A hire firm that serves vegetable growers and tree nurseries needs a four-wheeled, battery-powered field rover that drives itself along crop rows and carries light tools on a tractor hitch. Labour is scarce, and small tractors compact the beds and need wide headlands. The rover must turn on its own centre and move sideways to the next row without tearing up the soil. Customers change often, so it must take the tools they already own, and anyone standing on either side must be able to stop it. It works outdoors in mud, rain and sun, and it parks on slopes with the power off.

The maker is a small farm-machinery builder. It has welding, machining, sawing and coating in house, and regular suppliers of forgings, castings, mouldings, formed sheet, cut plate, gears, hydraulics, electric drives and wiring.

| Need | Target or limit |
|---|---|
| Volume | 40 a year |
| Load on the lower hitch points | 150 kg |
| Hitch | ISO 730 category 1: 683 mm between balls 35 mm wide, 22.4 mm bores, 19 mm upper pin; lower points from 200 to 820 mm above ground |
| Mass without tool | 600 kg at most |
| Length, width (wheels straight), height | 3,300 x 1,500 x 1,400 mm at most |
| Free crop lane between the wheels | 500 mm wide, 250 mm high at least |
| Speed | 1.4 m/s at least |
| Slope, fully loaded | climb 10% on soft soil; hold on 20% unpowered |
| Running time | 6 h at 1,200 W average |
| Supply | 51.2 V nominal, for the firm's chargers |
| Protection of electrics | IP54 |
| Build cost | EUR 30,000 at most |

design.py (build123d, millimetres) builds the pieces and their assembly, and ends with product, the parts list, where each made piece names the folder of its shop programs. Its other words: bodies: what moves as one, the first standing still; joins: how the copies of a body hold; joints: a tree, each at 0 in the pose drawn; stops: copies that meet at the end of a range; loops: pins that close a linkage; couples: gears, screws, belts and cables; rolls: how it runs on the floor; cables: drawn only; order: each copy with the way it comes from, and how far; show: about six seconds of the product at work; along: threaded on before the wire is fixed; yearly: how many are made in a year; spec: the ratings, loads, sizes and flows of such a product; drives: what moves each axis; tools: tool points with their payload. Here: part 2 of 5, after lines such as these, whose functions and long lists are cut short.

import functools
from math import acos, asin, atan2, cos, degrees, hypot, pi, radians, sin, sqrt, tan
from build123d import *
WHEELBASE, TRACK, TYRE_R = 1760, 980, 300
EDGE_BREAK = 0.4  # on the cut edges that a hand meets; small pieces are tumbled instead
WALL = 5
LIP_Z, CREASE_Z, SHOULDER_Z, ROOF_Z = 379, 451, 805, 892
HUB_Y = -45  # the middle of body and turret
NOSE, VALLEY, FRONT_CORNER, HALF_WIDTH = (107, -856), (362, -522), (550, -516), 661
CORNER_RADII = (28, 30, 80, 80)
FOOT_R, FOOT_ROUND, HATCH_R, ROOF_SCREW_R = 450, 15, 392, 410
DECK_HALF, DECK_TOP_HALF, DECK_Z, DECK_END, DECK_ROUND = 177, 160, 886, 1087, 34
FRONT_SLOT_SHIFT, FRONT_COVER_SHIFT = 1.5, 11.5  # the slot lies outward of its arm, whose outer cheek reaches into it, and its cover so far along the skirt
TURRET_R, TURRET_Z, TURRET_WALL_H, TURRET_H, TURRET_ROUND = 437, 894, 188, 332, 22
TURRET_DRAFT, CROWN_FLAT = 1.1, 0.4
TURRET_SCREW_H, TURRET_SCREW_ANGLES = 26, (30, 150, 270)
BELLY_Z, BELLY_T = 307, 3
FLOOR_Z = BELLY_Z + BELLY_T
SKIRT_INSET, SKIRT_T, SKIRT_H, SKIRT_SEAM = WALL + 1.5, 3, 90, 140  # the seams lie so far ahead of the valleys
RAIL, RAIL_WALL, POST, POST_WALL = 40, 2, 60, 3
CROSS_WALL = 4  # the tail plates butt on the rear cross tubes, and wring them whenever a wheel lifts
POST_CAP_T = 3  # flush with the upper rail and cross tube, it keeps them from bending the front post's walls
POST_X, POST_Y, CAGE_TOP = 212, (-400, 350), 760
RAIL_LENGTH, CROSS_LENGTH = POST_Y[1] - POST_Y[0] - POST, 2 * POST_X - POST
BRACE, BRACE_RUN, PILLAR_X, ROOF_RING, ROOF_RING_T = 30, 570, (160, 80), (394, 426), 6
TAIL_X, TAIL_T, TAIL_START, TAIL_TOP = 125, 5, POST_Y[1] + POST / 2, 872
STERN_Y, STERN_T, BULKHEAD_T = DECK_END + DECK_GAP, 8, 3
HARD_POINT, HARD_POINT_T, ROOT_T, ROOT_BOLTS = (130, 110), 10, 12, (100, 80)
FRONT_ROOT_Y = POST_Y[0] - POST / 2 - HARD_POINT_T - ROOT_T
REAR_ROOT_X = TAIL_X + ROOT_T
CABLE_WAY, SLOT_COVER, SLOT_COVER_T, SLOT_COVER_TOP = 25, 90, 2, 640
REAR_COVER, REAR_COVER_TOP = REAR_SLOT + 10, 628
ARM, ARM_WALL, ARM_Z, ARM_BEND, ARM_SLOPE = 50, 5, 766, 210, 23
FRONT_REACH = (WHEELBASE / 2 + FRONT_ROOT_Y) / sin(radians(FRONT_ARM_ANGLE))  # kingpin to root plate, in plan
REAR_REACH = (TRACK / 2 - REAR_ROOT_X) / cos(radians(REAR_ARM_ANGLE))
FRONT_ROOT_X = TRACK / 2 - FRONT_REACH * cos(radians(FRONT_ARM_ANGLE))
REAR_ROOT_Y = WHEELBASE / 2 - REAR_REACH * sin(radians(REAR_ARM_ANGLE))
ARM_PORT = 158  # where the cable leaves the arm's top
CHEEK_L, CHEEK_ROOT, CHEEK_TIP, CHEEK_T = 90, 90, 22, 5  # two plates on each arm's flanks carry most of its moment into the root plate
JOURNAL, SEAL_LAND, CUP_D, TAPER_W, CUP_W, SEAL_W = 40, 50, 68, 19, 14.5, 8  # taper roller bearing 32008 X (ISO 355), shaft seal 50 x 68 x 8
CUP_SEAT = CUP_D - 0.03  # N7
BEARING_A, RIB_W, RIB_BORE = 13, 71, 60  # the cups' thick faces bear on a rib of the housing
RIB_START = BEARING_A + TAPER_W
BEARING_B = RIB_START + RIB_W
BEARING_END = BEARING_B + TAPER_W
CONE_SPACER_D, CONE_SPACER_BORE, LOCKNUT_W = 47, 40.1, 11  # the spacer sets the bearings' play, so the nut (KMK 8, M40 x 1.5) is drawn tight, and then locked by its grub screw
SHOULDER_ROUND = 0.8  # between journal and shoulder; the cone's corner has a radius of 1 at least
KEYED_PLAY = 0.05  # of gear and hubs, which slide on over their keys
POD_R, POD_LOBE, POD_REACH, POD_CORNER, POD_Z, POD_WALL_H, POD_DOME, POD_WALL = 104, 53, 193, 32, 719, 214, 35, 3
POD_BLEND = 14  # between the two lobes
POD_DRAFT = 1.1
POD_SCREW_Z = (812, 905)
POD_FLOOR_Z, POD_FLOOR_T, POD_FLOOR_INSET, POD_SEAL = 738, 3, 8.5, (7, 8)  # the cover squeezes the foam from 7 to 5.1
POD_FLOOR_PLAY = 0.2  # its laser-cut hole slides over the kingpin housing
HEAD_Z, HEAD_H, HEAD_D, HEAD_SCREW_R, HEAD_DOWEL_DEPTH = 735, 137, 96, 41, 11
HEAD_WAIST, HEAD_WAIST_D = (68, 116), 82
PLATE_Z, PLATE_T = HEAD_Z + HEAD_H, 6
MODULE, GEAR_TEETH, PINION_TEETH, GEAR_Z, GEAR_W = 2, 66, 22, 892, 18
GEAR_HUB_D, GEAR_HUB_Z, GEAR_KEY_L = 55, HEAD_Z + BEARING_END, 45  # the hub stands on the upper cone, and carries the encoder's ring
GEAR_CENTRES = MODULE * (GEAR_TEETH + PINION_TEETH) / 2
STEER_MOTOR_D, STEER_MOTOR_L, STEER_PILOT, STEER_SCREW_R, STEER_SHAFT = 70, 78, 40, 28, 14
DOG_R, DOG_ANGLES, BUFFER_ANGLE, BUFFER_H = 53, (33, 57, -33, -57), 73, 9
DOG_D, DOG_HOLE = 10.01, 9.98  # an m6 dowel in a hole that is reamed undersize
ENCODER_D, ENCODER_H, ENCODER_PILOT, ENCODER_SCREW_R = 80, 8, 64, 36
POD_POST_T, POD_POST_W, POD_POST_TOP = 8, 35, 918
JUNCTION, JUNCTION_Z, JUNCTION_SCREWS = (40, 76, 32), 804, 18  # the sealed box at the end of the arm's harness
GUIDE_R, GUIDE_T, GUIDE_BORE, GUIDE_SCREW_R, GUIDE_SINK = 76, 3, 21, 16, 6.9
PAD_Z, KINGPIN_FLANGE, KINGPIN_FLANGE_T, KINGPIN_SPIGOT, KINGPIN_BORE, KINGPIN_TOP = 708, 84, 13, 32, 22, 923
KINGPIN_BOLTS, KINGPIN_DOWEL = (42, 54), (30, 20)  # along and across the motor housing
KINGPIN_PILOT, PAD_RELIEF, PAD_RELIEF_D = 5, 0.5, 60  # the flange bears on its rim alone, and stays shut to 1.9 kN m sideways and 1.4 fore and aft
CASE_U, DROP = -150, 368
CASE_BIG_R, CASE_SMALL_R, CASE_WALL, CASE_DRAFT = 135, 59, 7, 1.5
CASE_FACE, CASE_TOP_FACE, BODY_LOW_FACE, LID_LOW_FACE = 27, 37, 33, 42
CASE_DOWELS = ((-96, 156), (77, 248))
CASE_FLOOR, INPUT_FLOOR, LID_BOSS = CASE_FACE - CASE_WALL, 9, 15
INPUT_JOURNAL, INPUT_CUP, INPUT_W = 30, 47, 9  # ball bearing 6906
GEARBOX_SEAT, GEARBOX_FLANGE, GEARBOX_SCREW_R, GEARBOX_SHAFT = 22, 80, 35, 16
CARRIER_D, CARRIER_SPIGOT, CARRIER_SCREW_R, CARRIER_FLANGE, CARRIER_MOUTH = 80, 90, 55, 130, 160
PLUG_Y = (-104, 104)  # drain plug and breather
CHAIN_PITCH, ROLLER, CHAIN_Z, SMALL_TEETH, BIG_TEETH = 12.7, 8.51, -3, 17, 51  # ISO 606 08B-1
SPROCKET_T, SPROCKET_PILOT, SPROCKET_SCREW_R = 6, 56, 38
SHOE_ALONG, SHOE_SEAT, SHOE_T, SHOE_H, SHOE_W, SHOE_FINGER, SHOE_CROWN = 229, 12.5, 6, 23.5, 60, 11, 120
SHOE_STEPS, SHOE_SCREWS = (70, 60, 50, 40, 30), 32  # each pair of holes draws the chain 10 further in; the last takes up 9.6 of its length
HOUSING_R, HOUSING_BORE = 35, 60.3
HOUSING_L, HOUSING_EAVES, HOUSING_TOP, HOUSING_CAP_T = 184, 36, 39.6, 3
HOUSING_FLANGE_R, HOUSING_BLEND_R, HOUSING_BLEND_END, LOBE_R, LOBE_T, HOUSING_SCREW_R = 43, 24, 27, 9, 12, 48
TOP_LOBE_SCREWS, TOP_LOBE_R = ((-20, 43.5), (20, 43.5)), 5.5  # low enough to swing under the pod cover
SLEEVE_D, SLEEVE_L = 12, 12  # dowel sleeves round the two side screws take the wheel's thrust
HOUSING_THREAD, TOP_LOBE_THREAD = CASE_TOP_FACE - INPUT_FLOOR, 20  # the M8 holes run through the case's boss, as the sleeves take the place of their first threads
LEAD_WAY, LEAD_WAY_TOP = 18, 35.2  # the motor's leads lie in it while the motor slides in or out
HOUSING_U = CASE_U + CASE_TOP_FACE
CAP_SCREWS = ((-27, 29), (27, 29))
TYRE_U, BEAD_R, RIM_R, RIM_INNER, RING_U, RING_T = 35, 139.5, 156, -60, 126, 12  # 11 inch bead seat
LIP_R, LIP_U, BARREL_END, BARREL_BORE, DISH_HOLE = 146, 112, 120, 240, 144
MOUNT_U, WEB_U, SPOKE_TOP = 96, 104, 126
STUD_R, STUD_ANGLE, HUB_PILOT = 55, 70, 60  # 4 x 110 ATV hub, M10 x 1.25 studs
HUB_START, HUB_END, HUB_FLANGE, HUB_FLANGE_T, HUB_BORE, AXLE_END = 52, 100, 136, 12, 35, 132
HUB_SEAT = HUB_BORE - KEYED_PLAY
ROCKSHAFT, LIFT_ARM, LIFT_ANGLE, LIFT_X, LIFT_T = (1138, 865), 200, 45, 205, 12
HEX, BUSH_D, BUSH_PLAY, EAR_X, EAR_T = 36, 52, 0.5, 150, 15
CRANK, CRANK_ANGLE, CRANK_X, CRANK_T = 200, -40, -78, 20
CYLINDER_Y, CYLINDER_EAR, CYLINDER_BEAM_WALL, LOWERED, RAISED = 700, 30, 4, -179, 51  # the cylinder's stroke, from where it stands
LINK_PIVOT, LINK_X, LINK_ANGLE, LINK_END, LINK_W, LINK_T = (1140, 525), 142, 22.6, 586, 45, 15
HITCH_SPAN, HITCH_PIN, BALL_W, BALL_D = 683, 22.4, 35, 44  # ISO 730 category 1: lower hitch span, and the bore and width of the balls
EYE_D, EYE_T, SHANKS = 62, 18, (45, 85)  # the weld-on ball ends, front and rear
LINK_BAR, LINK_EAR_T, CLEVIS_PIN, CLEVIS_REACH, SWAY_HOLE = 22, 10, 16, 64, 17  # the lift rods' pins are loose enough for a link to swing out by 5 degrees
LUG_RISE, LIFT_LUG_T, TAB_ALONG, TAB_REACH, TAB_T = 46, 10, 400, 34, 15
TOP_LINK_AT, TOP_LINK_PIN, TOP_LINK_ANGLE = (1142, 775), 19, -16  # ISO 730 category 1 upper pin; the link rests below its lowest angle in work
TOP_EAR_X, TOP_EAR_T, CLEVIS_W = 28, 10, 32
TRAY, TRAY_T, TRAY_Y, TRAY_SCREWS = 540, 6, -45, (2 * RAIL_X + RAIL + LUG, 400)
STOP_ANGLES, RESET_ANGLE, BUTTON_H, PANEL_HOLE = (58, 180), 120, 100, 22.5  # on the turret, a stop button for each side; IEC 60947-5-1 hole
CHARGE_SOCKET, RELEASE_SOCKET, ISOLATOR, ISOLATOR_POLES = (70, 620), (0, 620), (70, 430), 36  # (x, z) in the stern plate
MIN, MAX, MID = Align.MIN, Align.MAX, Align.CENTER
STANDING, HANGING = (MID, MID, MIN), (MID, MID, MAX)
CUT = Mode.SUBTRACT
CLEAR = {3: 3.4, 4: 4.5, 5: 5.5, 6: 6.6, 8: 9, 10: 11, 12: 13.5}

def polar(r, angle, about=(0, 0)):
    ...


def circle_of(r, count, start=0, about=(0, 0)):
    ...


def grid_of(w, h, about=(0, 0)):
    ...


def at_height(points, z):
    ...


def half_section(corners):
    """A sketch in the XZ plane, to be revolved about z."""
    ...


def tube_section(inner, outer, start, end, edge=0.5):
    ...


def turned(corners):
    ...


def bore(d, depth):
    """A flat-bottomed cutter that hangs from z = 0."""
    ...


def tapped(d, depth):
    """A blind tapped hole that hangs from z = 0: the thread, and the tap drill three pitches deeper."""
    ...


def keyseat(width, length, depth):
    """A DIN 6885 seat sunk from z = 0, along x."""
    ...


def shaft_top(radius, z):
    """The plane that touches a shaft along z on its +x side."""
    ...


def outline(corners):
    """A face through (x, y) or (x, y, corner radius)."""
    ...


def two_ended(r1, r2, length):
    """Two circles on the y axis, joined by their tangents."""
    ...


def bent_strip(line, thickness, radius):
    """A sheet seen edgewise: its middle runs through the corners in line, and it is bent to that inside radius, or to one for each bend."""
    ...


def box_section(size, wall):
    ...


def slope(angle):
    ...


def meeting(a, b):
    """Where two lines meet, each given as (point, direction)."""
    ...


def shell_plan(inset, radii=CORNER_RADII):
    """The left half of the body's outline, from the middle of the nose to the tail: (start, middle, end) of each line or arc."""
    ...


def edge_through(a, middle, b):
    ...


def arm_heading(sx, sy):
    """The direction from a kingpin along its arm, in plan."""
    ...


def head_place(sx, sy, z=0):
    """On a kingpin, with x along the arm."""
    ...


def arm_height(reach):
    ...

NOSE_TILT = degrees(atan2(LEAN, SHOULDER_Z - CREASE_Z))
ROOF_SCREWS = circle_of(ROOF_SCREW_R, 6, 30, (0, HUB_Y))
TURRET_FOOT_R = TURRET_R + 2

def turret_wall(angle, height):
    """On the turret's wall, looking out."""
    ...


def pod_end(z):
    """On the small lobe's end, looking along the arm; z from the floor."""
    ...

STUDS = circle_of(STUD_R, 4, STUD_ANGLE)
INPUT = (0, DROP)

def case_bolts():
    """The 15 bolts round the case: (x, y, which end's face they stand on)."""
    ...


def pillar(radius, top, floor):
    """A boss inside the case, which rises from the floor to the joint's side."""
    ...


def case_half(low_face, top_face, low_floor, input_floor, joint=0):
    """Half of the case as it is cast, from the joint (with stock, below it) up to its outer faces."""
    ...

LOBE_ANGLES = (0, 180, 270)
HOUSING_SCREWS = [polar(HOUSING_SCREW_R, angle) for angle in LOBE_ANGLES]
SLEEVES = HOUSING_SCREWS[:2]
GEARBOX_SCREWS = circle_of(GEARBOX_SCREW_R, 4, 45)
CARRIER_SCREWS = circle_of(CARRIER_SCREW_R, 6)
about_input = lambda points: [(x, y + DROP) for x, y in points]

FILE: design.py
BODY_SEAT, LID_SEAT = INPUT_CUP - 0.01, INPUT_CUP  # K7 and H7: the body's seat grips its bearing, and the lid slides off its own


def input_seat(d):
    return turned([(0, -1), (d / 2 + 1.5, -1), (d / 2, 0.5), (d / 2, INPUT_W), (INPUT_CUP / 2 - 2.5, INPUT_W), (INPUT_CUP / 2 - 2.5, INPUT_W + 4), (0, INPUT_W + 4)])


def pitch_radius(teeth):
    return CHAIN_PITCH / 2 / sin(pi / teeth)


CHAIN_HALF, CHAIN_LEAN = 5.8, degrees(asin((pitch_radius(BIG_TEETH) - pitch_radius(SMALL_TEETH)) / DROP))
SHOE_PLACE = Rot(0, 0, -CHAIN_LEAN) * Pos(-pitch_radius(BIG_TEETH) - CHAIN_HALF - 0.05, SHOE_ALONG, SHOE_SEAT) * Rot(180, 0, 0)  # on the outside of the new chain
SHOE_HOLES = [tuple((SHOE_PLACE * Pos(SHOE_STEPS[0], side * SHOE_SCREWS / 2)).position)[:2] for side in (-1, 1)]
SHOE_THREAD = 8.5


SPOT_FACE, JOINT_STOCK, SEAT_STOCK = 1.5, 2, 2
BODY_CASTING = (BODY_LOW_FACE + SEAT_STOCK, CASE_TOP_FACE + SEAT_STOCK, CASE_FLOOR, INPUT_FLOOR)
LID_CASTING = (LID_LOW_FACE, CASE_TOP_FACE, LID_LOW_FACE - CASE_WALL, LID_BOSS)


def make_case_body():
    with BuildPart() as body:
        add(case_half(*BODY_CASTING))
        split(bisect_by=Plane.XY.offset(CASE_TOP_FACE), keep=Keep.BOTTOM)
        with Locations(SHOE_HOLES):
            add(pillar(9, SHOE_SEAT, CASE_FLOOR))
        with Locations((*INPUT, INPUT_FLOOR)):
            add(input_seat(BODY_SEAT), mode=CUT)
        with Locations((*INPUT, CASE_TOP_FACE)):
            add(bore(GEARBOX_FLANGE, CASE_TOP_FACE - GEARBOX_SEAT), mode=CUT)
            Cone(GEARBOX_FLANGE / 2 - 0.5, GEARBOX_FLANGE / 2 + 0.5, 1, align=HANGING, mode=CUT)
        with Locations(at_height(about_input(GEARBOX_SCREWS), GEARBOX_SEAT)):
            add(bore(5, GEARBOX_SEAT - INPUT_FLOOR + 1), mode=CUT)
        with Locations(at_height(about_input(HOUSING_SCREWS), CASE_TOP_FACE)):
            add(bore(8, HOUSING_THREAD + 1), mode=CUT)
        with Locations(at_height(about_input(SLEEVES), CASE_TOP_FACE)):
            add(bore(SLEEVE_D, SLEEVE_L / 2), mode=CUT)
        with Locations(at_height(about_input(TOP_LOBE_SCREWS), CASE_TOP_FACE)):
            add(tapped(6, TOP_LOBE_THREAD), mode=CUT)
        with Locations((0, 0, BODY_LOW_FACE + SEAT_STOCK)):
            add(bore(CARRIER_FLANGE + 2, SEAT_STOCK).fuse(bore(CARRIER_SPIGOT, 20)), mode=CUT)
            with Locations([(0, y) for y in PLUG_Y]):
                add(bore(20, SEAT_STOCK).fuse(bore(12, 20)), mode=CUT)
        with Locations([Pos(x, y, CASE_FLOOR - 1) * Rot(180, 0, 0) for x, y in CARRIER_SCREWS]):
            add(bore(16, 1 + SPOT_FACE).fuse(bore(CLEAR[8], 20)), mode=CUT)
        with Locations([(x, y) for x, y, _ in case_bolts()]):
            Cylinder(CLEAR[6] / 2, 100, mode=CUT)
        with Locations([Pos(x, y, 0) * Rot(180, 0, 0) for x, y in CASE_DOWELS]):
            add(bore(6, 12), mode=CUT)
        with Locations([Pos(x, y, SHOE_SEAT) * Rot(180, 0, 0) for x, y in SHOE_HOLES]):
            add(tapped(5, SHOE_THREAD), mode=CUT)
    return body.part


LID_GRIP = {"low": 38, "flank": 25, "top": 36}  # from the joint to the bolts' heads
BODY_GRIP = {"low": BODY_CASTING[0], "flank": CASE_FACE + 1, "top": CASE_TOP_FACE}  # and to their nuts
LID_DOWELS = [(-x, y) for x, y in CASE_DOWELS]


def dowel_slot():
    """The second dowel lies in a slot that points to the first."""
    (x0, y0), (x1, y1) = LID_DOWELS
    return Pos(x1, y1) * SlotOverall(7, 6.02, degrees(atan2(y1 - y0, x1 - x0)), mode=Mode.PRIVATE).face()


def make_case_lid():
    """Built like the body, and turned over about y when it is fitted."""
    with BuildPart() as lid:
        add(case_half(*LID_CASTING).mirror(Plane.YZ))
        with Locations((*INPUT, LID_BOSS)):
            add(input_seat(LID_SEAT), mode=CUT)
        add([Pos(x, y, 50) * bore(CLEAR[6], 51).fuse(bore(11, 50 - LID_GRIP[end])) for x, y, end in case_bolts()], mode=CUT)
        with BuildSketch():
            with Locations(LID_DOWELS[0]):
                Circle(3)
            add(dowel_slot())
        extrude(amount=12, mode=CUT)
    return lid.part


# ---------------------------------------------------------------- motor housing

KINGPIN_AT = -HOUSING_U  # along the housing
PAD_Y = PAD_Z - TYRE_R - DROP
PAD_HOLES = [(x, KINGPIN_AT + z) for x, z in grid_of(*KINGPIN_BOLTS[::-1])]
PAD_PLANE = Plane((0, PAD_Y, 0), x_dir=(-1, 0, 0), z_dir=(0, 1, 0))
PAD_DOWEL = (KINGPIN_DOWEL[1], KINGPIN_AT + KINGPIN_DOWEL[0])
PAD_LENGTH, REGISTER_DEPTH, SEAT_CUT = 90, KINGPIN_PILOT + 0.5, 4
LOBE_SEATS = {**dict.fromkeys(LOBE_ANGLES, 41), 90: 38.2}  # from this radius outward the lobes are faced for the screw heads


def housing_section():
    """Round below, with flat flanks and a gabled roof."""
    with BuildSketch() as section:
        with BuildLine():
            ThreePointArc((-HOUSING_R, 0), (0, -HOUSING_R), (HOUSING_R, 0))
            Polyline((HOUSING_R, 0), (HOUSING_R, HOUSING_EAVES), (0, HOUSING_TOP), (-HOUSING_R, HOUSING_EAVES), (-HOUSING_R, 0))
        make_face()
        fillet(section.vertices().group_by(Axis.Y)[-2], 3)
    return section.face()


def housing_flange():
    """Half section of the round flange, with the blend that runs from its rim into the tube."""
    with BuildSketch(Plane.XZ) as section:
        Rectangle(HOUSING_FLANGE_R, HOUSING_BLEND_END, align=(MIN, MIN))
        with Locations((HOUSING_R - 0.2 + HOUSING_BLEND_R, HOUSING_BLEND_END)):
            Circle(HOUSING_BLEND_R, mode=CUT)
    return section.sketch


def lead_way():
    return outline([(-LEAD_WAY / 2, 0), (LEAD_WAY / 2, 0), (LEAD_WAY / 2, LEAD_WAY_TOP - 0.2, 3), (0, LEAD_WAY_TOP), (-LEAD_WAY / 2, LEAD_WAY_TOP - 0.2, 3)])


def housing_lobes(draft=0):
    """The flange's three round lobes and its wide top one; draft slopes their sides that run along x."""
    tip, root, (x, y) = HOUSING_SCREW_R + LOBE_R, HOUSING_BORE / 2 - 4, TOP_LOBE_SCREWS[1]
    lobe = lambda more: outline([(root, -LOBE_R - more), (tip, -LOBE_R, LOBE_R - 0.2), (tip, LOBE_R, LOBE_R - 0.2), (root, LOBE_R + more)])
    wide, top = x + TOP_LOBE_R + 1, y + TOP_LOBE_R
    ridge = [(0, top + wide * draft)] if draft else []
    return [Rot(0, 0, angle) * lobe((tip - root) * draft * (angle != 270)) for angle in LOBE_ANGLES] + [outline([(-wide, root), (wide, root), (wide, top, TOP_LOBE_R), *ridge, (-wide, top, TOP_LOBE_R)])]


def make_motor_housing():
    """Ductile iron, as the whole leg hangs on its flange. The motor lies in the bore in heat-conducting paste."""
    with BuildPart() as housing:
        extrude(housing_section(), HOUSING_L, dir=(0, 0, 1))
        revolve(housing_flange(), Axis.Z)
        with BuildSketch():
            add(housing_lobes())
        extrude(amount=LOBE_T + 1.5)
        with Locations([Rot(0, 0, angle) * Pos(r, 0, LOBE_T) for angle, r in LOBE_SEATS.items()]):
            Box(3 * LOBE_R, 2 * HOUSING_R, SEAT_CUT, align=(MIN, MID, MIN), mode=CUT)
        with Locations((0, PAD_Y, KINGPIN_AT)):
            Box(2 * HOUSING_R, 20, PAD_LENGTH, align=(MID, MAX, MID))
        Cylinder(GEARBOX_FLANGE / 2 - 0.03, 3, align=HANGING)
        Cylinder(HOUSING_BORE / 2, 3 * HOUSING_L, mode=CUT)
        with Locations((0, 0, -3)):
            Cone(HOUSING_BORE / 2 + 1, HOUSING_BORE / 2, 1, align=STANDING, mode=CUT)
        extrude(Plane.XY.offset(KINGPIN_AT) * lead_way(), HOUSING_L, dir=(0, 0, -1), mode=CUT)
        with Locations(HOUSING_SCREWS):
            Cylinder(CLEAR[8] / 2, 2 * LOBE_T, mode=CUT)
        with Locations(SLEEVES):
            Cylinder(SLEEVE_D / 2 + 0.025, SLEEVE_L + 1, mode=CUT)
        with Locations(TOP_LOBE_SCREWS):
            Cylinder(CLEAR[6] / 2, 2 * LOBE_T, mode=CUT)
        with Locations(PAD_PLANE):
            with Locations((0, KINGPIN_AT)):
                add([bore(PAD_RELIEF_D, PAD_RELIEF), bore(KINGPIN_SPIGOT, REGISTER_DEPTH), bore(KINGPIN_BORE, 20)], mode=CUT)
            with Locations(PAD_HOLES):
                add(tapped(8, 14), mode=CUT)
            with Locations(PAD_DOWEL):
                add(bore(6, 10), mode=CUT)
        with Locations(at_height(CAP_SCREWS, HOUSING_L)):
            add(tapped(4, 11), mode=CUT)
    return housing.part


def make_housing_cap():
    with BuildPart() as cap:
        extrude(housing_section(), HOUSING_CAP_T, dir=(0, 0, 1))
        with Locations(at_height(CAP_SCREWS, HOUSING_CAP_T)):
            Hole(CLEAR[4] / 2)
    return cap.part



KEY_W, KEY_H, KEY_SEAT, HUB_KEY_W, KEY_L = 12, 8, 5, 10, 40  # DIN 6885
AXLE_MOUTH = CASE_U + CARRIER_MOUTH
AXLE_SHOULDER, AXLE_START = AXLE_MOUTH - BEARING_END, -174
SPROCKET_HUB_START, SPROCKET_U = -161, CASE_U + CHAIN_Z - SPROCKET_T / 2
SPROCKET_KEY_AT, HUB_KEY_AT, CROSS_PIN_AT = -136, 76, 125
SHIELD_U, SHIELD_T = RIM_INNER + 9, 3
CARRIER_FACE = CASE_U + BODY_LOW_FACE


def bearing_bore(mouth, way, length):
    """The inside of a housing for the bearing set, from its far end to its mouth."""
    steps = [(CUP_SEAT, length, 1), (CUP_SEAT, BEARING_B), (RIB_BORE, BEARING_B, 0.5), (RIB_BORE, RIB_START, 0.5), (CUP_SEAT, RIB_START), (CUP_SEAT, 0, 1)]
    return [(d / 2, mouth + way * depth, *edge) for d, depth, *edge in steps]


SHIELD_GROOVE, SHIELD_END = CARRIER_D - 3, SHIELD_U + SHIELD_T + 0.15
CARRIER_SECTION = [*bearing_bore(AXLE_MOUTH, -1, AXLE_MOUTH - CARRIER_FACE + 11), (CARRIER_D / 2, AXLE_MOUTH, 2), (CARRIER_D / 2, SHIELD_END), (SHIELD_GROOVE / 2, SHIELD_END),
                   (SHIELD_GROOVE / 2, SHIELD_U), (CARRIER_D / 2, SHIELD_U), (CARRIER_D / 2, CARRIER_FACE + 16, 5), (CARRIER_FLANGE / 2, CARRIER_FACE + 16, 1), (CARRIER_FLANGE / 2, CARRIER_FACE, 0.5),
                   (CARRIER_SPIGOT / 2 - 0.025, CARRIER_FACE), (CARRIER_SPIGOT / 2 - 0.025, CARRIER_FACE - 11, 1)]


def make_hub_carrier():
    with BuildPart() as carrier:
        revolve(half_section(CARRIER_SECTION), Axis.Z)
        with Locations(at_height(CARRIER_SCREWS, CARRIER_FACE + 16)):
            Hole(4, 16)
    return carrier.part


def make_mud_shield():
    with BuildPart() as shield:
        Cylinder(DISH_HOLE / 2 - 2, SHIELD_T, align=STANDING)
        Hole(SHIELD_GROOVE / 2 - 1)  # stretched into its groove
    return shield.part


def make_cone_spacer():
    """Ground to length for its own set, to leave 0.02 of end play."""
    with BuildPart() as spacer:
        revolve(half_section(tube_section(CONE_SPACER_BORE, CONE_SPACER_D, 0, RIB_W)), Axis.Z)
    return spacer.part


def shoulder_corner(shaft, z):
    """The edge between a shaft's journal and the shoulder at z."""
    return shaft.edges().filter_by(GeomType.CIRCLE).filter_by_position(Axis.Z, z - 0.1, z + 0.1).filter_by(lambda edge: abs(edge.radius - JOURNAL / 2) < 0.1)


AXLE_SECTION = [(0, AXLE_START), (JOURNAL / 2, AXLE_START, 1.5), (JOURNAL / 2, AXLE_MOUTH - BEARING_A), (SEAL_LAND / 2, AXLE_MOUTH - BEARING_A, 1.5), (SEAL_LAND / 2, HUB_START, 1),
                (HUB_SEAT / 2, HUB_START, 0.8), (HUB_SEAT / 2, HUB_END - 1, 1), (10, HUB_END - 1), (10, AXLE_END, 1.5), (0, AXLE_END)]


def make_wheel_shaft():
    with BuildPart() as shaft:
        revolve(half_section(AXLE_SECTION), Axis.Z)
        fillet(shoulder_corner(shaft, AXLE_MOUTH - BEARING_A), SHOULDER_ROUND)
        with Locations(shaft_top(JOURNAL / 2, SPROCKET_KEY_AT)):
            add(keyseat(KEY_W, KEY_L, KEY_SEAT), mode=CUT)
        with Locations(shaft_top(HUB_BORE / 2, HUB_KEY_AT)):
            add(keyseat(HUB_KEY_W, KEY_L, KEY_SEAT), mode=CUT)
        with Locations((0, 0, CROSS_PIN_AT)):
            Cylinder(2, 30, rotation=(0, 90, 0), mode=CUT)
    return shaft.part


def keyway(width, to):
    """A broached keyway on the +x side of a bore along z."""
    return Solid.make_box(to, width, 500, Plane((0, -width / 2, -250)))


HUB_SECTION = [(HUB_BORE / 2, HUB_START, 1), (HUB_PILOT / 2, HUB_START, 1), (HUB_PILOT / 2, MOUNT_U - HUB_FLANGE_T, 3), (HUB_FLANGE / 2, MOUNT_U - HUB_FLANGE_T, 1),
               (HUB_FLANGE / 2, MOUNT_U, 1), (HUB_PILOT / 2, MOUNT_U), (HUB_PILOT / 2, HUB_END, 1), (HUB_BORE / 2, HUB_END, 0.5)]


def make_wheel_hub():
    with BuildPart() as hub:
        revolve(half_section(HUB_SECTION), Axis.Z)
        add(keyway(HUB_KEY_W, HUB_BORE / 2 + 3.3), mode=CUT)
        with Locations(at_height(STUDS, MOUNT_U)):
            Hole(5.25, HUB_FLANGE_T)
    return hub.part


SPROCKET_SCREWS = circle_of(SPROCKET_SCREW_R, 6, 30)
SPROCKET_FLANGE = (SPROCKET_U + SPROCKET_T, SPROCKET_U + SPROCKET_T + 10)
SPROCKET_HUB_SECTION = [((JOURNAL + KEYED_PLAY) / 2, SPROCKET_HUB_START, 0.5), (SPROCKET_PILOT / 2 - 0.04, SPROCKET_HUB_START, 1), (SPROCKET_PILOT / 2 - 0.04, SPROCKET_FLANGE[0]),
                        (46, SPROCKET_FLANGE[0], 0.5), (46, SPROCKET_FLANGE[1], 0.5), (28, SPROCKET_FLANGE[1], 2), (28, AXLE_SHOULDER - 2), (26, AXLE_SHOULDER), ((JOURNAL + KEYED_PLAY) / 2, AXLE_SHOULDER, 0.5)]


def make_sprocket_hub():
    with BuildPart() as hub:
        revolve(half_section(SPROCKET_HUB_SECTION), Axis.Z)
        add(keyway(KEY_W, JOURNAL / 2 + 3.3), mode=CUT)
        with Locations(at_height(SPROCKET_SCREWS, SPROCKET_FLANGE[1])):
            Hole(4, 10)
    return hub.part


def tip_radius(teeth):
    return round(pitch_radius(teeth) + 3.2, 1)


def tooth_gap(teeth, beyond=0.5):
    """One gap on the +x axis: a roller seat, and flanks that each open by 28 degrees and a quarter of a pitch."""
    seat, opening = ROLLER / 2 + 0.04, radians(28 + 90 / teeth)
    apex, far = pitch_radius(teeth) - seat / sin(opening), tip_radius(teeth) + beyond
    return outline([(apex, 0, seat), (far, -(far - apex) * tan(opening)), (far, (far - apex) * tan(opening))])


SPROCKET_WINDOWS = circle_of(72, 6)


def make_wheel_sprocket():
    with BuildPart() as sprocket:
        with BuildSketch():
            Circle(tip_radius(BIG_TEETH))
            add([tooth_gap(BIG_TEETH).rotate(Axis.Z, 270 + 360 * k / BIG_TEETH) for k in range(BIG_TEETH)], mode=CUT)
            Circle(SPROCKET_PILOT / 2, mode=CUT)
            with Locations(SPROCKET_SCREWS):
                Circle(CLEAR[8] / 2, mode=CUT)
            with Locations(SPROCKET_WINDOWS):
                Circle(16, mode=CUT)
        extrude(amount=SPROCKET_T)
    return sprocket.part


INPUT_ENDS = (-LID_BOSS + 0.3, INPUT_FLOOR)  # the shoulders between the two ball bearings
INPUT_SEAT_R = INPUT_JOURNAL / 2 + 0.006  # k5
DRIVE_SPROCKET_SECTION = [(GEARBOX_SHAFT / 2, INPUT_ENDS[0] - INPUT_W, 0.5), (INPUT_SEAT_R, INPUT_ENDS[0] - INPUT_W, 0.8), (INPUT_SEAT_R, INPUT_ENDS[0]), (17, INPUT_ENDS[0], 0.3),
                          (17, CHAIN_Z - 3.5), (tip_radius(SMALL_TEETH), CHAIN_Z - 3.5, 0.8), (tip_radius(SMALL_TEETH), CHAIN_Z + 3.5, 0.8), (17, CHAIN_Z + 3.5), (17, INPUT_ENDS[1], 0.3),
                          (INPUT_SEAT_R, INPUT_ENDS[1]), (INPUT_SEAT_R, INPUT_ENDS[1] + INPUT_W, 0.8), (GEARBOX_SHAFT / 2, INPUT_ENDS[1] + INPUT_W, 0.5)]


def make_drive_sprocket():
    """The input shaft, with 17 teeth cut on it."""
    with BuildPart() as sprocket:
        revolve(half_section(DRIVE_SPROCKET_SECTION), Axis.Z)
        with BuildSketch(Plane.XY.offset(CHAIN_Z)):
            add([tooth_gap(SMALL_TEETH).rotate(Axis.Z, 270 + 360 * k / SMALL_TEETH) for k in range(SMALL_TEETH)])
        extrude(amount=5, both=True, mode=CUT)
        add(keyway(5, GEARBOX_SHAFT / 2 + 2.3), mode=CUT)
    return sprocket.part


CHAIN_LINKS = 93


def make_chain():
    seated = lambda teeth, about: [(angle, Vector(polar(pitch_radius(teeth), angle, about))) for angle in (360 * k / teeth - 90 for k in range(teeth // 2 + 1))]
    low, high = [p for angle, p in seated(BIG_TEETH, (0, 0)) if angle < CHAIN_LEAN], [p for angle, p in seated(SMALL_TEETH, INPUT) if angle > CHAIN_LEAN]
    free = CHAIN_LINKS // 2 + 2 - len(low) - len(high)
    right = low + [low[-1] + (high[0] - low[-1]) * (k / free) for k in range(1, free)] + high
    pins = right + [Vector(-p.X, p.Y) for p in right[:0:-1]]
    edges = [[], []]
    for before, here, after in zip([pins[-1], *pins], pins, [*pins[1:], pins[0]]):
        for side, edge in zip((1, -1), edges):
            for middle, way, half in ((here, after - before, CHAIN_HALF), ((here + after) / 2, after - here, 4.4)):
                edge.append(middle + Vector(way.Y, -way.X).normalized() * side * half)
    band = Face(Wire.make_polygon(edges[0]), [Wire.make_polygon(edges[1])])
    plates = [Solid.extrude(Pos(0, 0, 4 * side) * band, (0, 0, 3.5 * side)) for side in (1, -1)]
    return plates[0].fuse(plates[1], *[Solid.make_cylinder(ROLLER / 2, 9, Plane((p.X, p.Y, -4.5))) for p in pins])


def shoe_outline():
    back, end, half = -SHOE_FINGER, SHOE_STEPS[0] + 12, SHOE_W / 2
    return outline([(back, -half, 3), (end, -half, 3), (end, half, 3), (back, half, 3)])


def shoe_finger():
    with BuildSketch() as finger:
        add(shoe_outline())
        with Locations((-SHOE_CROWN, 0)):
            Circle(SHOE_CROWN, mode=Mode.INTERSECT)
        fillet(finger.vertices().sort_by(Axis.X)[-2:], 3)
    return finger.face()


SHOE_ROWS = [(x, side * SHOE_SCREWS / 2) for x in SHOE_STEPS for side in (-1, 1)]


def make_chain_shoe():
    """Its base passes behind the chain, and its crowned finger bears on the outside of one strand."""
    with BuildPart() as shoe:
        extrude(shoe_outline(), SHOE_T, dir=(0, 0, 1))
        extrude(shoe_finger(), SHOE_H, dir=(0, 0, 1))
        with Locations(at_height(SHOE_ROWS, SHOE_T)):
            Hole(CLEAR[5] / 2)
    return shoe.part



KINGPIN_SECTION = [(KINGPIN_BORE / 2, -KINGPIN_PILOT, 1), (KINGPIN_SPIGOT / 2 - 0.025, -KINGPIN_PILOT, 0.8), (KINGPIN_SPIGOT / 2 - 0.025, 0), (KINGPIN_FLANGE / 2, 0, 0.5), (KINGPIN_FLANGE / 2, KINGPIN_FLANGE_T, 1),
                   (SEAL_LAND / 2, KINGPIN_FLANGE_T, 1.5), (SEAL_LAND / 2, HEAD_Z + BEARING_A - PAD_Z, 1.5), (JOURNAL / 2, HEAD_Z + BEARING_A - PAD_Z),
                   (JOURNAL / 2, KINGPIN_TOP - PAD_Z, 1.5), (KINGPIN_BORE / 2, KINGPIN_TOP - PAD_Z, 1)]
KINGPIN_HOLES = grid_of(*KINGPIN_BOLTS)
KINGPIN_DOWEL_AT, GUIDE_SCREWS = (KINGPIN_DOWEL[0], -KINGPIN_DOWEL[1]), circle_of(GUIDE_SCREW_R, 2, 90)
GEAR_KEY_AT = (GEAR_HUB_Z + GEAR_Z + GEAR_W) / 2


def make_kingpin():
    with BuildPart() as kingpin:
        revolve(half_section(KINGPIN_SECTION), Axis.Z)
        fillet(shoulder_corner(kingpin, HEAD_Z + BEARING_A - PAD_Z), SHOULDER_ROUND)
        with Locations(shaft_top(JOURNAL / 2, GEAR_KEY_AT - PAD_Z)):
            add(keyseat(KEY_W, GEAR_KEY_L, KEY_SEAT), mode=CUT)
        with Locations(at_height(KINGPIN_HOLES, KINGPIN_FLANGE_T)):
            Hole(CLEAR[8] / 2, KINGPIN_FLANGE_T)
        with Locations((*KINGPIN_DOWEL_AT, KINGPIN_FLANGE_T)):
            Hole(3.05, KINGPIN_FLANGE_T)
        with Locations(at_height(GUIDE_SCREWS, KINGPIN_TOP - PAD_Z)):
            add(tapped(3, 8), mode=CUT)
    return kingpin.part


def make_lead_guide():
    """The drive motor's leads leave the kingpin over its soft edge, and lie on it in a loose spiral, clear of the gears."""
    with BuildPart() as guide:
        Cylinder(GUIDE_R, GUIDE_T, align=STANDING)
        Hole(GUIDE_BORE / 2)
        with Locations(at_height(GUIDE_SCREWS, GUIDE_T)):
            CounterSinkHole(CLEAR[3] / 2, GUIDE_SINK / 2, counter_sink_angle=90)
    return guide.part


HEAD_SECTION = [*bearing_bore(0, 1, HEAD_H), (HEAD_D / 2, 0, 1), (HEAD_D / 2, HEAD_WAIST[0]), *[(HEAD_WAIST_D / 2, z) for z in HEAD_WAIST], (HEAD_D / 2, HEAD_WAIST[1]), (HEAD_D / 2, HEAD_H, 1)]
HEAD_SCREWS = [polar(HEAD_SCREW_R, a) for a in (60, 120, 240, 300)]
HEAD_DOWELS = circle_of(HEAD_SCREW_R, 2)


def make_kingpin_housing():
    with BuildPart() as housing:
        revolve(half_section(HEAD_SECTION), Axis.Z)
        with Locations(at_height(HEAD_SCREWS, HEAD_H)):
            add(tapped(6, 12), mode=CUT)
        with Locations(at_height(HEAD_DOWELS, HEAD_H)):
            add(bore(6, HEAD_DOWEL_DEPTH), mode=CUT)
    return housing.part


BACKLASH = 0.15


def involute_gear(teeth):
    """A 20 degree spur gear with a tooth on the +x axis."""
    pitch = MODULE * teeth / 2
    base, root, tip = pitch * cos(radians(20)), pitch - 1.25 * MODULE, pitch + MODULE
    involute = lambda r: tan(acos(min(base / r, 1))) - acos(min(base / r, 1))
    half = lambda r: degrees((pi * MODULE / 2 - BACKLASH) / (2 * pitch) + involute(pitch) - involute(r))
    radii = [max(base, root) + (tip - max(base, root)) * (k / 5) ** 1.4 for k in range(6)]
    edges = []
    for k in range(teeth):
        at, step = 360 * k / teeth, 360 / teeth
        edges += [Edge.make_spline([Vector(polar(r, at + side * half(r))) for r in radii]) for side in (-1, 1)]
        edges.append(Edge.make_three_point_arc(polar(tip, at - half(tip)), polar(tip, at), polar(tip, at + half(tip))))
        edges.append(Edge.make_three_point_arc(polar(root, at + half(root)), polar(root, at + step / 2), polar(root, at + step - half(root))))
        if root < base:
            edges += [Edge.make_line(polar(root, at + side * half(root)), polar(base, at + side * half(root))) for side in (-1, 1)]
    return Face(Wire(edges))


DOG_HOLES = [polar(DOG_R, a) for a in DOG_ANGLES]  # one for each corner of the machine


GEAR_BORE, GEAR_HUB_L = JOURNAL + KEYED_PLAY, GEAR_Z - GEAR_HUB_Z


def gear_section(rim):
    return [(GEAR_BORE / 2, -GEAR_HUB_L, 0.5), (GEAR_HUB_D / 2, -GEAR_HUB_L, 1), (GEAR_HUB_D / 2, 0), (rim, 0, 0.2), (rim, GEAR_W, 0.2), (GEAR_BORE / 2, GEAR_W, 0.5)]


def make_steering_gear():
    with BuildPart() as gear:
        extrude(involute_gear(GEAR_TEETH), GEAR_W, dir=(0, 0, 1))
        Cylinder(GEAR_HUB_D / 2, GEAR_HUB_L, align=HANGING)
        revolve(half_section(gear_section(GEAR_CENTRES)), Axis.Z, mode=Mode.INTERSECT)
        add([keyway(KEY_W, JOURNAL / 2 + 3.3), *[Pos(x, y, GEAR_W) * bore(DOG_HOLE, GEAR_W) for x, y in DOG_HOLES]], mode=CUT)
    return gear.part


def make_steering_pinion():
    with BuildPart() as pinion:
        extrude(involute_gear(PINION_TEETH), GEAR_W + 2, dir=(0, 0, 1))
        add([Pos(0, 0, GEAR_W + 2) * bore(STEER_SHAFT, GEAR_W + 2), keyway(5, STEER_SHAFT / 2 + 2.3)], mode=CUT)
    return pinion.part


STEER_SCREWS = circle_of(STEER_SCREW_R, 4, 45, (GEAR_CENTRES, 0))
ENCODER_SCREWS = circle_of(ENCODER_SCREW_R, 3, 90)
BUFFERS = [polar(DOG_R, side * BUFFER_ANGLE) for side in (1, -1)]
HEAD_SINK = 13.6


def motor_plate_outline():
    return Rot(0, 0, -90) * two_ended(66, 38, GEAR_CENTRES)


def make_motor_plate():
    with BuildPart() as plate:
        with BuildSketch():
            add(motor_plate_outline())
            for d, points in ((ENCODER_PILOT, [(0, 0)]), (STEER_PILOT, [(GEAR_CENTRES, 0)]), (6.1, HEAD_DOWELS), (6, BUFFERS), (CLEAR[5], STEER_SCREWS), (3, ENCODER_SCREWS)):
                with Locations(points):
                    Circle(d / 2, mode=CUT)
        extrude(amount=PLATE_T)
        with Locations(at_height(HEAD_SCREWS, PLATE_T)):
            CounterSinkHole(CLEAR[6] / 2, HEAD_SINK / 2, counter_sink_angle=90)
    return plate.part


def pod_plan(inset):
    with BuildSketch() as plan:
        Circle(POD_R - inset)
        add(outline([(0, inset - POD_LOBE), (POD_REACH - inset, inset - POD_LOBE, POD_CORNER - inset), (POD_REACH - inset, POD_LOBE - inset, POD_CORNER - inset), (0, POD_LOBE - inset)]))
        fillet([v for v in plan.vertices() if 0 < v.X < POD_R], POD_BLEND + inset)
    return plan.face()


def make_pod_floor():
    with BuildPart() as floor:
        with BuildSketch():
            add(pod_plan(POD_FLOOR_INSET))
            Circle((HEAD_D + POD_FLOOR_PLAY) / 2, mode=CUT)
            with Locations((-75, 0)):  # drain
                Circle(3, mode=CUT)
        extrude(amount=POD_FLOOR_T)
    return floor.part

def make_pod_seal():
    """Foam strip round the floor's edge, against what the wheel throws up; it is notched under the arm."""
    with BuildPart() as strip:
        with BuildSketch():
            add(pod_plan(POD_FLOOR_INSET - POD_SEAL[0]))
            add(pod_plan(POD_FLOOR_INSET), mode=CUT)
        extrude(amount=POD_SEAL[1])
        with Locations((POD_REACH, 0, POD_FLOOR_T)):
            Box(POD_CORNER, ARM, ARM, align=STANDING, mode=CUT)
    return strip.part


POD_POST_PLACE = Pos(0, 0, POD_Z) * pod_end(ARM_Z + ARM / 2) * Rot(0, -POD_DRAFT, 0) * Rot(0, 0, 90) * Pos(0, 0, -POD_WALL)
POD_POST_FOOT, POD_POST_L = 0.25, POD_POST_TOP - ARM_Z - ARM / 2
on_post = lambda heights: [(0, z - ARM_Z - ARM / 2) for z in heights]
JUNCTION_HOLES = [(side * JUNCTION_SCREWS / 2, y) for _, y in on_post([JUNCTION_Z + JUNCTION[2] / 2 + 2]) for side in (-1, 1)]


def make_pod_post():
    """Stands on the arm; its outer face, z = 0, bears the cover."""
    with BuildPart() as post:
        with Locations((0, POD_POST_FOOT)):
            Box(POD_POST_W, POD_POST_L, POD_POST_T, align=(MID, MIN, MAX))
        with Locations(on_post(POD_SCREW_Z)):
            Hole(2.5)
        with Locations(JUNCTION_HOLES):
            CounterSinkHole(CLEAR[5] / 2, 5.7, counter_sink_angle=90)
    return post.part


# ---------------------------------------------------------------- arms

def sawn_tube(size, wall, length, start=(0, 0), end=(0, 0)):
    """A box tube along x from 0; each end leans by (mitre, bevel), along y and z."""
    cut = lambda x, lean: Plane((x, 0, 0), z_dir=(1, -slope(lean[0]), -slope(lean[1])))
    with BuildPart() as tube:
        extrude(Plane.YZ.offset(-2 * size) * box_section(size, wall), length + 4 * size)
        split(bisect_by=cut(0, start), keep=Keep.TOP)
        split(bisect_by=cut(length, end), keep=Keep.BOTTOM)
    return tube.part


ARM_HEAD_START = 38


def make_arm_head():
    with BuildPart() as tube:
        add(Pos(ARM_HEAD_START, 0, 0) * sawn_tube(ARM, ARM_WALL, ARM_BEND - ARM_HEAD_START, end=(0, ARM_SLOPE / 2)))
        Cylinder(HEAD_D / 2, 2 * ARM, mode=CUT)
        with Locations((ARM_PORT, 0, 0)):
            Cylinder(CABLE_WAY / 2, ARM, align=STANDING, mode=CUT)
    return tube.part


ARM_KNEE = Pos(ARM_BEND, 0, ARM_Z) * Rot(0, ARM_SLOPE, 0)


def root_place(sx, sy):
    """The middle of a root plate's outer face; z looks away from the frame, y up."""
    if sy < 0:
        return Plane((sx * FRONT_ROOT_X, FRONT_ROOT_Y, arm_height(FRONT_REACH)), x_dir=(1, 0, 0), z_dir=(0, -1, 0)).location
    return Plane((sx * REAR_ROOT_X, REAR_ROOT_Y, arm_height(REAR_REACH)), x_dir=(0, sx, 0), z_dir=(sx, 0, 0)).location


def arm_cuts(sx, sy):
    """Length, start and end of an arm's sloping tube."""
    root = Plane((head_place(sx, sy) * ARM_KNEE).inverse() * root_place(sx, sy))
    normal = root.z_dir
    return root.origin.X, (0, -ARM_SLOPE / 2), (degrees(atan2(normal.Y, -normal.X)), degrees(atan2(normal.Z, -normal.X)))


def make_front_left_arm():
    return sawn_tube(ARM, ARM_WALL, *arm_cuts(1, -1))


def make_front_right_arm():
    return sawn_tube(ARM, ARM_WALL, *arm_cuts(-1, -1))


def make_rear_left_arm():
    return sawn_tube(ARM, ARM_WALL, *arm_cuts(1, 1))


def make_rear_right_arm():
    return sawn_tube(ARM, ARM_WALL, *arm_cuts(-1, 1))


def make_arm_cheek():
    """x runs from the root plate towards the kingpin, y up."""
    rise = CHEEK_L * slope(ARM_SLOPE)
    with BuildPart() as cheek:
        with BuildSketch():
            add(outline([(0, -CHEEK_ROOT / 2), (CHEEK_L, rise - CHEEK_TIP / 2, 8), (CHEEK_L, rise + CHEEK_TIP / 2, 8), (0, CHEEK_ROOT / 2)]))
        extrude(amount=CHEEK_T / 2, both=True)
    return cheek.part


def cheek_place(sx, sy, side):
    """On one flank of an arm. Its end meets the slanting root plate with one edge, and leaves a groove for the weld."""
    root = Plane(head_place(sx, sy).inverse() * root_place(sx, sy))
    short = min(-side * y * root.z_dir.Y / root.z_dir.X for y in (ARM / 2, ARM / 2 + CHEEK_T))
    return head_place(sx, sy) * Plane(root.origin + Vector(short, side * (ARM + CHEEK_T) / 2), x_dir=(-1, 0, 0), z_dir=(0, 1, 0)).location


ROOT_HOLES = grid_of(*ROOT_BOLTS)


def bolt_plate(thickness, hole):
    with BuildPart() as plate:
        with BuildSketch():
            RectangleRounded(*HARD_POINT, 12)
            Circle(18, mode=CUT)
            with Locations(ROOT_HOLES):
                Circle(hole / 2, mode=CUT)
        extrude(amount=thickness)
    return plate.part


def make_root_plate():
    return bolt_plate(ROOT_T, 12)


def make_hard_point():
    return bolt_plate(HARD_POINT_T, CLEAR[12])


# ---------------------------------------------------------------- frame

@functools.cache
def skirt_corners():
    """The outer face of the left skirt, from the middle of the nose to the stern: (x, y, bend radius)."""
    plan = shell_plan(SKIRT_INSET)
    line = lambda k: (plan[k][0], (plan[k][2] - plan[k][0]).normalized())
    side = edge_through(*plan[6])
    enters, leaves = (side @ 0, side % 0), (side @ 1, side % 1)
    peak, tail = meeting(enters, leaves), DECK_HALF - SKIRT_INSET
    corners = [(meeting(line(0), line(2)), CORNER_RADII[0] - SKIRT_INSET), (meeting(line(2), line(4)), CORNER_RADII[1]), (meeting(line(4), enters), CORNER_RADII[2]),
               (peak, side.radius * (1 - 4 / (peak - side @ 0).length)), (meeting(leaves, line(8)), CORNER_RADII[3]), (meeting(line(8), (Vector(tail, 0), Vector(0, 1))), 6)]
    return [(0, NOSE[1] + SKIRT_INSET), *[(p.X, p.Y, r) for p, r in corners], (tail, STERN_Y)]


def belly_outline(end):
    left = [*skirt_corners()[1:-1], (skirt_corners()[-1][0], end)]
    return outline(left + [(-x, *rest) for x, *rest in left[::-1]])


def skirt_strip(nose):
    """The nose's or the left side's strip: the line of its middle, and the inside radius of each bend."""
    _, corner, valley, *rest = skirt_corners()
    seam = tuple(Vector(valley[:2]) + (Vector(corner[:2]) - Vector(valley[:2])).normalized() * SKIRT_SEAM)[:2]
    face = [(-seam[0], seam[1]), (-corner[0], *corner[1:]), corner, seam] if nose else [seam, valley, *rest]
    points = [Vector(c[:2]) for c in face]
    ways = [(b - a).normalized() for a, b in zip(points, points[1:])]
    middle = [p + Vector(-a.Y - b.Y, a.X + b.X) / (1 + a.dot(b)) * SKIRT_T / 2 for p, a, b in zip(points, [ways[0], *ways], [*ways, ways[-1]])]
    return [(p.X, p.Y) for p in middle], [c[2] - SKIRT_T * (a.cross(b).Z > 0) for c, a, b in zip(face[1:], ways, ways[1:])]


def skirt(nose):
    line, radii = skirt_strip(nose)
    with BuildPart() as strip:
        extrude(bent_strip(line, SKIRT_T, radii), SKIRT_H / 2, both=True)
    return strip.part


def make_nose_skirt():
    return skirt(True)


def make_side_skirt():
    """Turned over, it serves the other side."""
    return skirt(False)


DRAIN_D, DRAINS = 8, [*grid_of(900, 500, (0, HUB_Y)), (0, -700), (0, 0), (0, 900)]


def belly_blank():
    return belly_outline(STERN_Y + STERN_T)


def make_belly_plate():
    with BuildPart() as belly:
        extrude(belly_blank(), BELLY_T, dir=(0, 0, 1))
        chamfer(belly.edges().filter_by(Plane.XY), EDGE_BREAK)
        with Locations(spots(DRAINS, 0, FLIP)):
            CounterSinkHole(DRAIN_D / 2, DRAIN_D / 2 + EDGE_BREAK, counter_sink_angle=90)
    return belly.part


POST_L = CAGE_TOP - FLOOR_Z
FRONT_PORT = arm_height(FRONT_REACH) - FLOOR_Z
TRAY_HOLES = grid_of(*TRAY_SCREWS, (0, TRAY_Y))
RAIL_START = POST_Y[0] + POST / 2
CAGE_GAP = POST_L - 2 * RAIL
BRACE_ANGLE = degrees(atan2(BRACE_RUN, CAGE_GAP))
PILLAR_L = ROOF_Z - WALL - ROOF_RING_T - CAGE_TOP
TAIL_BEAM_L = 2 * (TAIL_X - TAIL_T - HARD_POINT_T)
TAIL_PORT_X = 25
TAIL_BEAM_PORTS = (TAIL_BEAM_L / 2 - TAIL_PORT_X, TAIL_BEAM_L / 2 + TAIL_PORT_X)


def make_front_post():
    with BuildPart() as post:
        add(sawn_tube(POST, POST_WALL, POST_L - POST_CAP_T))
        with Locations((FRONT_PORT, 0, 0)):
            Cylinder(CABLE_WAY / 2, 2 * POST, rotation=(90, 0, 0), mode=CUT)
    return post.part


def make_post_cap():
    with BuildPart() as cap:
        with BuildSketch():
            RectangleRounded(POST, POST, 1.5 * POST_WALL)
        extrude(amount=POST_CAP_T)
    return cap.part


def make_rear_post():
    return sawn_tube(POST, POST_WALL, POST_L)


def make_rail():
    return sawn_tube(RAIL, RAIL_WALL, RAIL_LENGTH)


def make_cross_tube():
    return sawn_tube(RAIL, CROSS_WALL, CROSS_LENGTH)


def make_brace():
    return sawn_tube(BRACE, RAIL_WALL, hypot(BRACE_RUN, CAGE_GAP), (0, -BRACE_ANGLE), (0, -BRACE_ANGLE))


def make_roof_pillar():
    return sawn_tube(BRACE, RAIL_WALL, PILLAR_L)


def make_tail_beam():
    with BuildPart() as beam:
        add(sawn_tube(POST, POST_WALL, TAIL_BEAM_L))
        with Locations([(x, -POST / 2) for x in TAIL_BEAM_PORTS]):
            Cylinder(CABLE_WAY / 2, POST / 2, rotation=(90, 0, 0), mode=CUT)
    return beam.part


def make_cylinder_beam():
    return sawn_tube(RAIL, CYLINDER_BEAM_WALL, 2 * (TAIL_X - TAIL_T))


CYLINDER_PORT = (CRANK_X, 552)
BULKHEAD_PORTS = [CHARGE_SOCKET, RELEASE_SOCKET, CYLINDER_PORT, *[(ISOLATOR[0] + side * ISOLATOR_POLES / 2, ISOLATOR[1]) for side in (-1, 1)]]


def make_tail_bulkhead():
    """Drawn in the product's x and z. It stands under the tail beam, and keeps the tail square when one rear wheel is pushed sideways."""
    half, root = TAIL_X - TAIL_T, arm_height(REAR_REACH)
    side = [(half, FLOOR_Z), (half, root - HARD_POINT[1] / 2), (TAIL_BEAM_L / 2, root - HARD_POINT[1] / 2), (TAIL_BEAM_L / 2, root - POST / 2)]
    with BuildPart() as plate:
        with BuildSketch():
            add(outline(side + [(-x, z) for x, z in side[::-1]]))
            with Locations(BULKHEAD_PORTS):
                Circle(CABLE_WAY / 2, mode=CUT)
            with Locations((0, FLOOR_Z)):  # lets water through to the drains
                Circle(12, mode=CUT)
        extrude(amount=BULKHEAD_T)
    return plate.part


def make_roof_ring():
    with BuildPart() as ring:
        with BuildSketch():
            Circle(ROOF_RING[1])
            Circle(ROOF_RING[0], mode=CUT)
            with PolarLocations(ROOF_SCREW_R, len(ROOF_SCREWS), 30):
                Circle(3, mode=CUT)
        extrude(amount=ROOF_RING_T)
    return ring.part


def make_tail_plate():
    """Drawn in the product's y and z."""
    root = (REAR_ROOT_Y, arm_height(REAR_REACH))
    with BuildPart() as plate:
        with BuildSketch():
            add(outline([(TAIL_START, FLOOR_Z), (STERN_Y, FLOOR_Z), (STERN_Y, TAIL_TOP), (1000, TAIL_TOP, 20), (740, CAGE_TOP, 40), (TAIL_START, CAGE_TOP)]))
            for window in ([(430, 400), (430, 700), (560, 640), (590, 560)], [(500, 355), (650, 540), (720, 540), (960, 355)], [(770, 590), (770, 700), (1040, 815), (1040, 385)]):
                add(outline([(*corner, 18) for corner in window]), mode=CUT)
            with Locations(grid_of(*ROOT_BOLTS, root)):
                Circle(CLEAR[12] / 2, mode=CUT)
            with Locations(root):
                Circle(CABLE_WAY / 2, mode=CUT)
        extrude(amount=TAIL_T)
    return plate.part


def stern_blank():
    """Drawn in the product's x and z."""
    low = DECK_HALF - SKIRT_INSET
    with BuildSketch() as blank:
        add(outline([(-low, FLOOR_Z), (low, FLOOR_Z), (DECK_HALF, LIP_Z), (DECK_TOP_HALF, DECK_Z, DECK_ROUND), (-DECK_TOP_HALF, DECK_Z, DECK_ROUND), (-DECK_HALF, LIP_Z)]))
        with Locations((CRANK_X, 660)):  # the cylinder goes in and works through it
            RectangleRounded(72, 176, 8, mode=CUT)
        with Locations(CHARGE_SOCKET):
            Circle(20, mode=CUT)
        with Locations(ISOLATOR, RELEASE_SOCKET):
            Circle(PANEL_HOLE / 2, mode=CUT)
    return blank.face()


def make_stern_plate():
    with BuildPart() as plate:
        extrude(stern_blank(), STERN_T, dir=(0, 0, 1))
        chamfer([edge for edge in plate.edges().filter_by(Plane.XY) if not edge.is_closed], EDGE_BREAK)
    return plate.part


SLOT_COVER_FOOT = FLOOR_Z + SKIRT_H
SLOT_COVER_LINE = [(0, 0), (0, CREASE_Z - SLOT_COVER_FOOT - 0.7), ((SLOT_COVER_TOP - CREASE_Z) * slope(NOSE_TILT), SLOT_COVER_TOP - SLOT_COVER_FOOT - 0.7)]


def make_front_slot_cover():
    with BuildPart() as cover:
        extrude(Plane.XZ * bent_strip(SLOT_COVER_LINE, SLOT_COVER_T, 2), SLOT_COVER / 2, both=True)
    return cover.part


def make_rear_slot_cover():
    with BuildPart() as cover:
        Box(REAR_COVER, REAR_COVER_TOP - SLOT_COVER_FOOT, SLOT_COVER_T, align=(MID, MIN, MIN))
    return cover.part


def front_slot_place(sx):
    """On the skirt's top edge under a front arm; x looks into the body."""
    start, _, end = shell_plan(SKIRT_INSET + SKIRT_T / 2)[2]
    way = (end - start).normalized()
    at = meeting((start, way), (Vector(TRACK / 2, -WHEELBASE / 2), Vector(polar(1, arm_heading(1, -1))))) + way * FRONT_COVER_SHIFT
    return Plane((sx * at.X, at.Y, SLOT_COVER_FOOT), x_dir=(-sx * way.Y, way.X, 0), z_dir=(0, 0, 1)).location


BRACKET_T, BRACKET_W, BRACKET_GAP = 5, 30, 0.3
BRACKET_R = TURRET_FOOT_R - WALL - BRACKET_GAP - BRACKET_T / 2  # the middle of its upright, at the turret's rim
BRACKET_LINE = [(-12, BRACKET_T / 2), (BRACKET_R - ROOF_SCREW_R, BRACKET_T / 2), (BRACKET_R - ROOF_SCREW_R - 40 * slope(TURRET_DRAFT), BRACKET_T / 2 + 40)]
BRACKET_TAP = Pos(-ROOF_SCREW_R, 0, TURRET_Z - ROOF_Z) * turret_wall(0, TURRET_SCREW_H)


def make_turret_bracket():
    with BuildPart() as bracket:
        extrude(Plane.XZ * bent_strip(BRACKET_LINE, BRACKET_T, BRACKET_T), BRACKET_W / 2, both=True)
        Cylinder(CLEAR[6] / 2, 3 * BRACKET_T, mode=CUT)
        with Locations(BRACKET_TAP):
            Cylinder(2.5, 30, mode=CUT)
    return bracket.part


# ---------------------------------------------------------------- hitch

LIFT_TIP = polar(LIFT_ARM, LIFT_ANGLE, ROCKSHAFT)
CRANK_TIP = polar(CRANK, CRANK_ANGLE, ROCKSHAFT)
LINK_SPLAY, LINK_RUN = (HITCH_SPAN + BALL_W) / 2 - LINK_X, LINK_END - sum(SHANKS)
LINK_SKEW, LINK_L = degrees(atan2(LINK_SPLAY, LINK_RUN)), hypot(LINK_SPLAY, LINK_RUN)
LINK_ROD = SHANKS[0] + (LIFT_X - LINK_X) / slope(LINK_SKEW)  # the lift lug stands where the bar crosses the line from ball to ball, so the link doesn't roll
ROD_FOOT = polar(LUG_RISE, LINK_ANGLE + 90, polar(LINK_ROD, LINK_ANGLE, LINK_PIVOT))
CYLINDER_EYE = (CYLINDER_Y, FLOOR_Z + RAIL + CYLINDER_EAR)
STERN_BACK = STERN_Y + STERN_T
HUB_R, PIN_PLAY = 33, 0.3
heading = lambda a, b: degrees(atan2(b[1] - a[1], b[0] - a[0]))
span = lambda a, b: hypot(b[0] - a[0], b[1] - a[1])
ROD_L, CYLINDER_L = span(LIFT_TIP, ROD_FOOT), span(CYLINDER_EYE, CRANK_TIP)


def side_place(x, at, angle=0):
    """At x and (y, z), with its own z along the product's x, and its own x raised by the angle from +y."""
    return Pos(x, *at) * Rot(angle, 0, 0) * Plane.YZ.location


def ear_outline(reach, radius, foot, length=0):
    """A lug whose foot lies on x = -reach and whose eye is at the origin."""
    with BuildSketch() as ear:
        add(outline([(-reach, -foot / 2), (length, -radius), (length, radius), (-reach, foot / 2)]))
        with Locations((length, 0)):
            Circle(radius)
            Rectangle(2 * radius, 2 * radius, align=(MAX, MID), mode=CUT)
        add(outline([(-reach, -foot / 2), (length, -radius), (length, radius), (-reach, foot / 2)]))
    return ear.face()


def ear(face, thickness, hole, holes=((0, 0),)):
    with BuildPart() as lug:
        with BuildSketch(Plane.XY.offset(-thickness / 2)):
            add(face)
            with Locations(holes):
                Circle(hole / 2, mode=CUT)
        extrude(amount=thickness)
    return lug.part


def make_rockshaft_ear():
    reach, radius = ROCKSHAFT[0] - STERN_BACK, HUB_R + 3
    return ear(outline([(-reach, -110), (radius, -30, 40), (radius, radius, radius - 1), (-reach + 10, radius), (-reach, 10)]), EAR_T, BUSH_D)


def make_link_ear():
    """Six carry the link bar; a seventh is the tow eye."""
    return ear(ear_outline(LINK_PIVOT[0] - STERN_BACK, 24, 80), LINK_EAR_T, HITCH_PIN)


TOP_REST = polar(12 + TOP_LINK_PIN / 2, TOP_LINK_ANGLE - 90, polar(52, TOP_LINK_ANGLE))  # the second pin, on which the top link rests without a tool


def make_top_link_ear():
    reach = TOP_LINK_AT[0] - STERN_BACK
    return ear(outline([(-reach, -70), (TOP_REST[0] + 22, TOP_REST[1] - 22, 18), (TOP_REST[0] + 22, 4, 14), (0, 28, 20), (-reach, 28)]), TOP_EAR_T, TOP_LINK_PIN + PIN_PLAY, ((0, 0), TOP_REST))


def make_cylinder_ear():
    return ear(ear_outline(CYLINDER_EAR, 17, RAIL), 8, CLEVIS_PIN + PIN_PLAY)


def hexagon(across, turn=0):
    return outline(circle_of(across / sqrt(3), 6, turn))


ROCKSHAFT_HALF = LIFT_X + LIFT_T / 2  # the end washers seat on the shaft, so that their bolts can't draw the collars onto the ears


def make_rockshaft():
    with BuildPart() as shaft:
        extrude(hexagon(HEX), ROCKSHAFT_HALF, both=True)
        with Locations(Pos(0, 0, ROCKSHAFT_HALF), Pos(0, 0, -ROCKSHAFT_HALF) * Rot(180, 0, 0)):
            add(tapped(12, 24), mode=CUT)
    return shaft.part
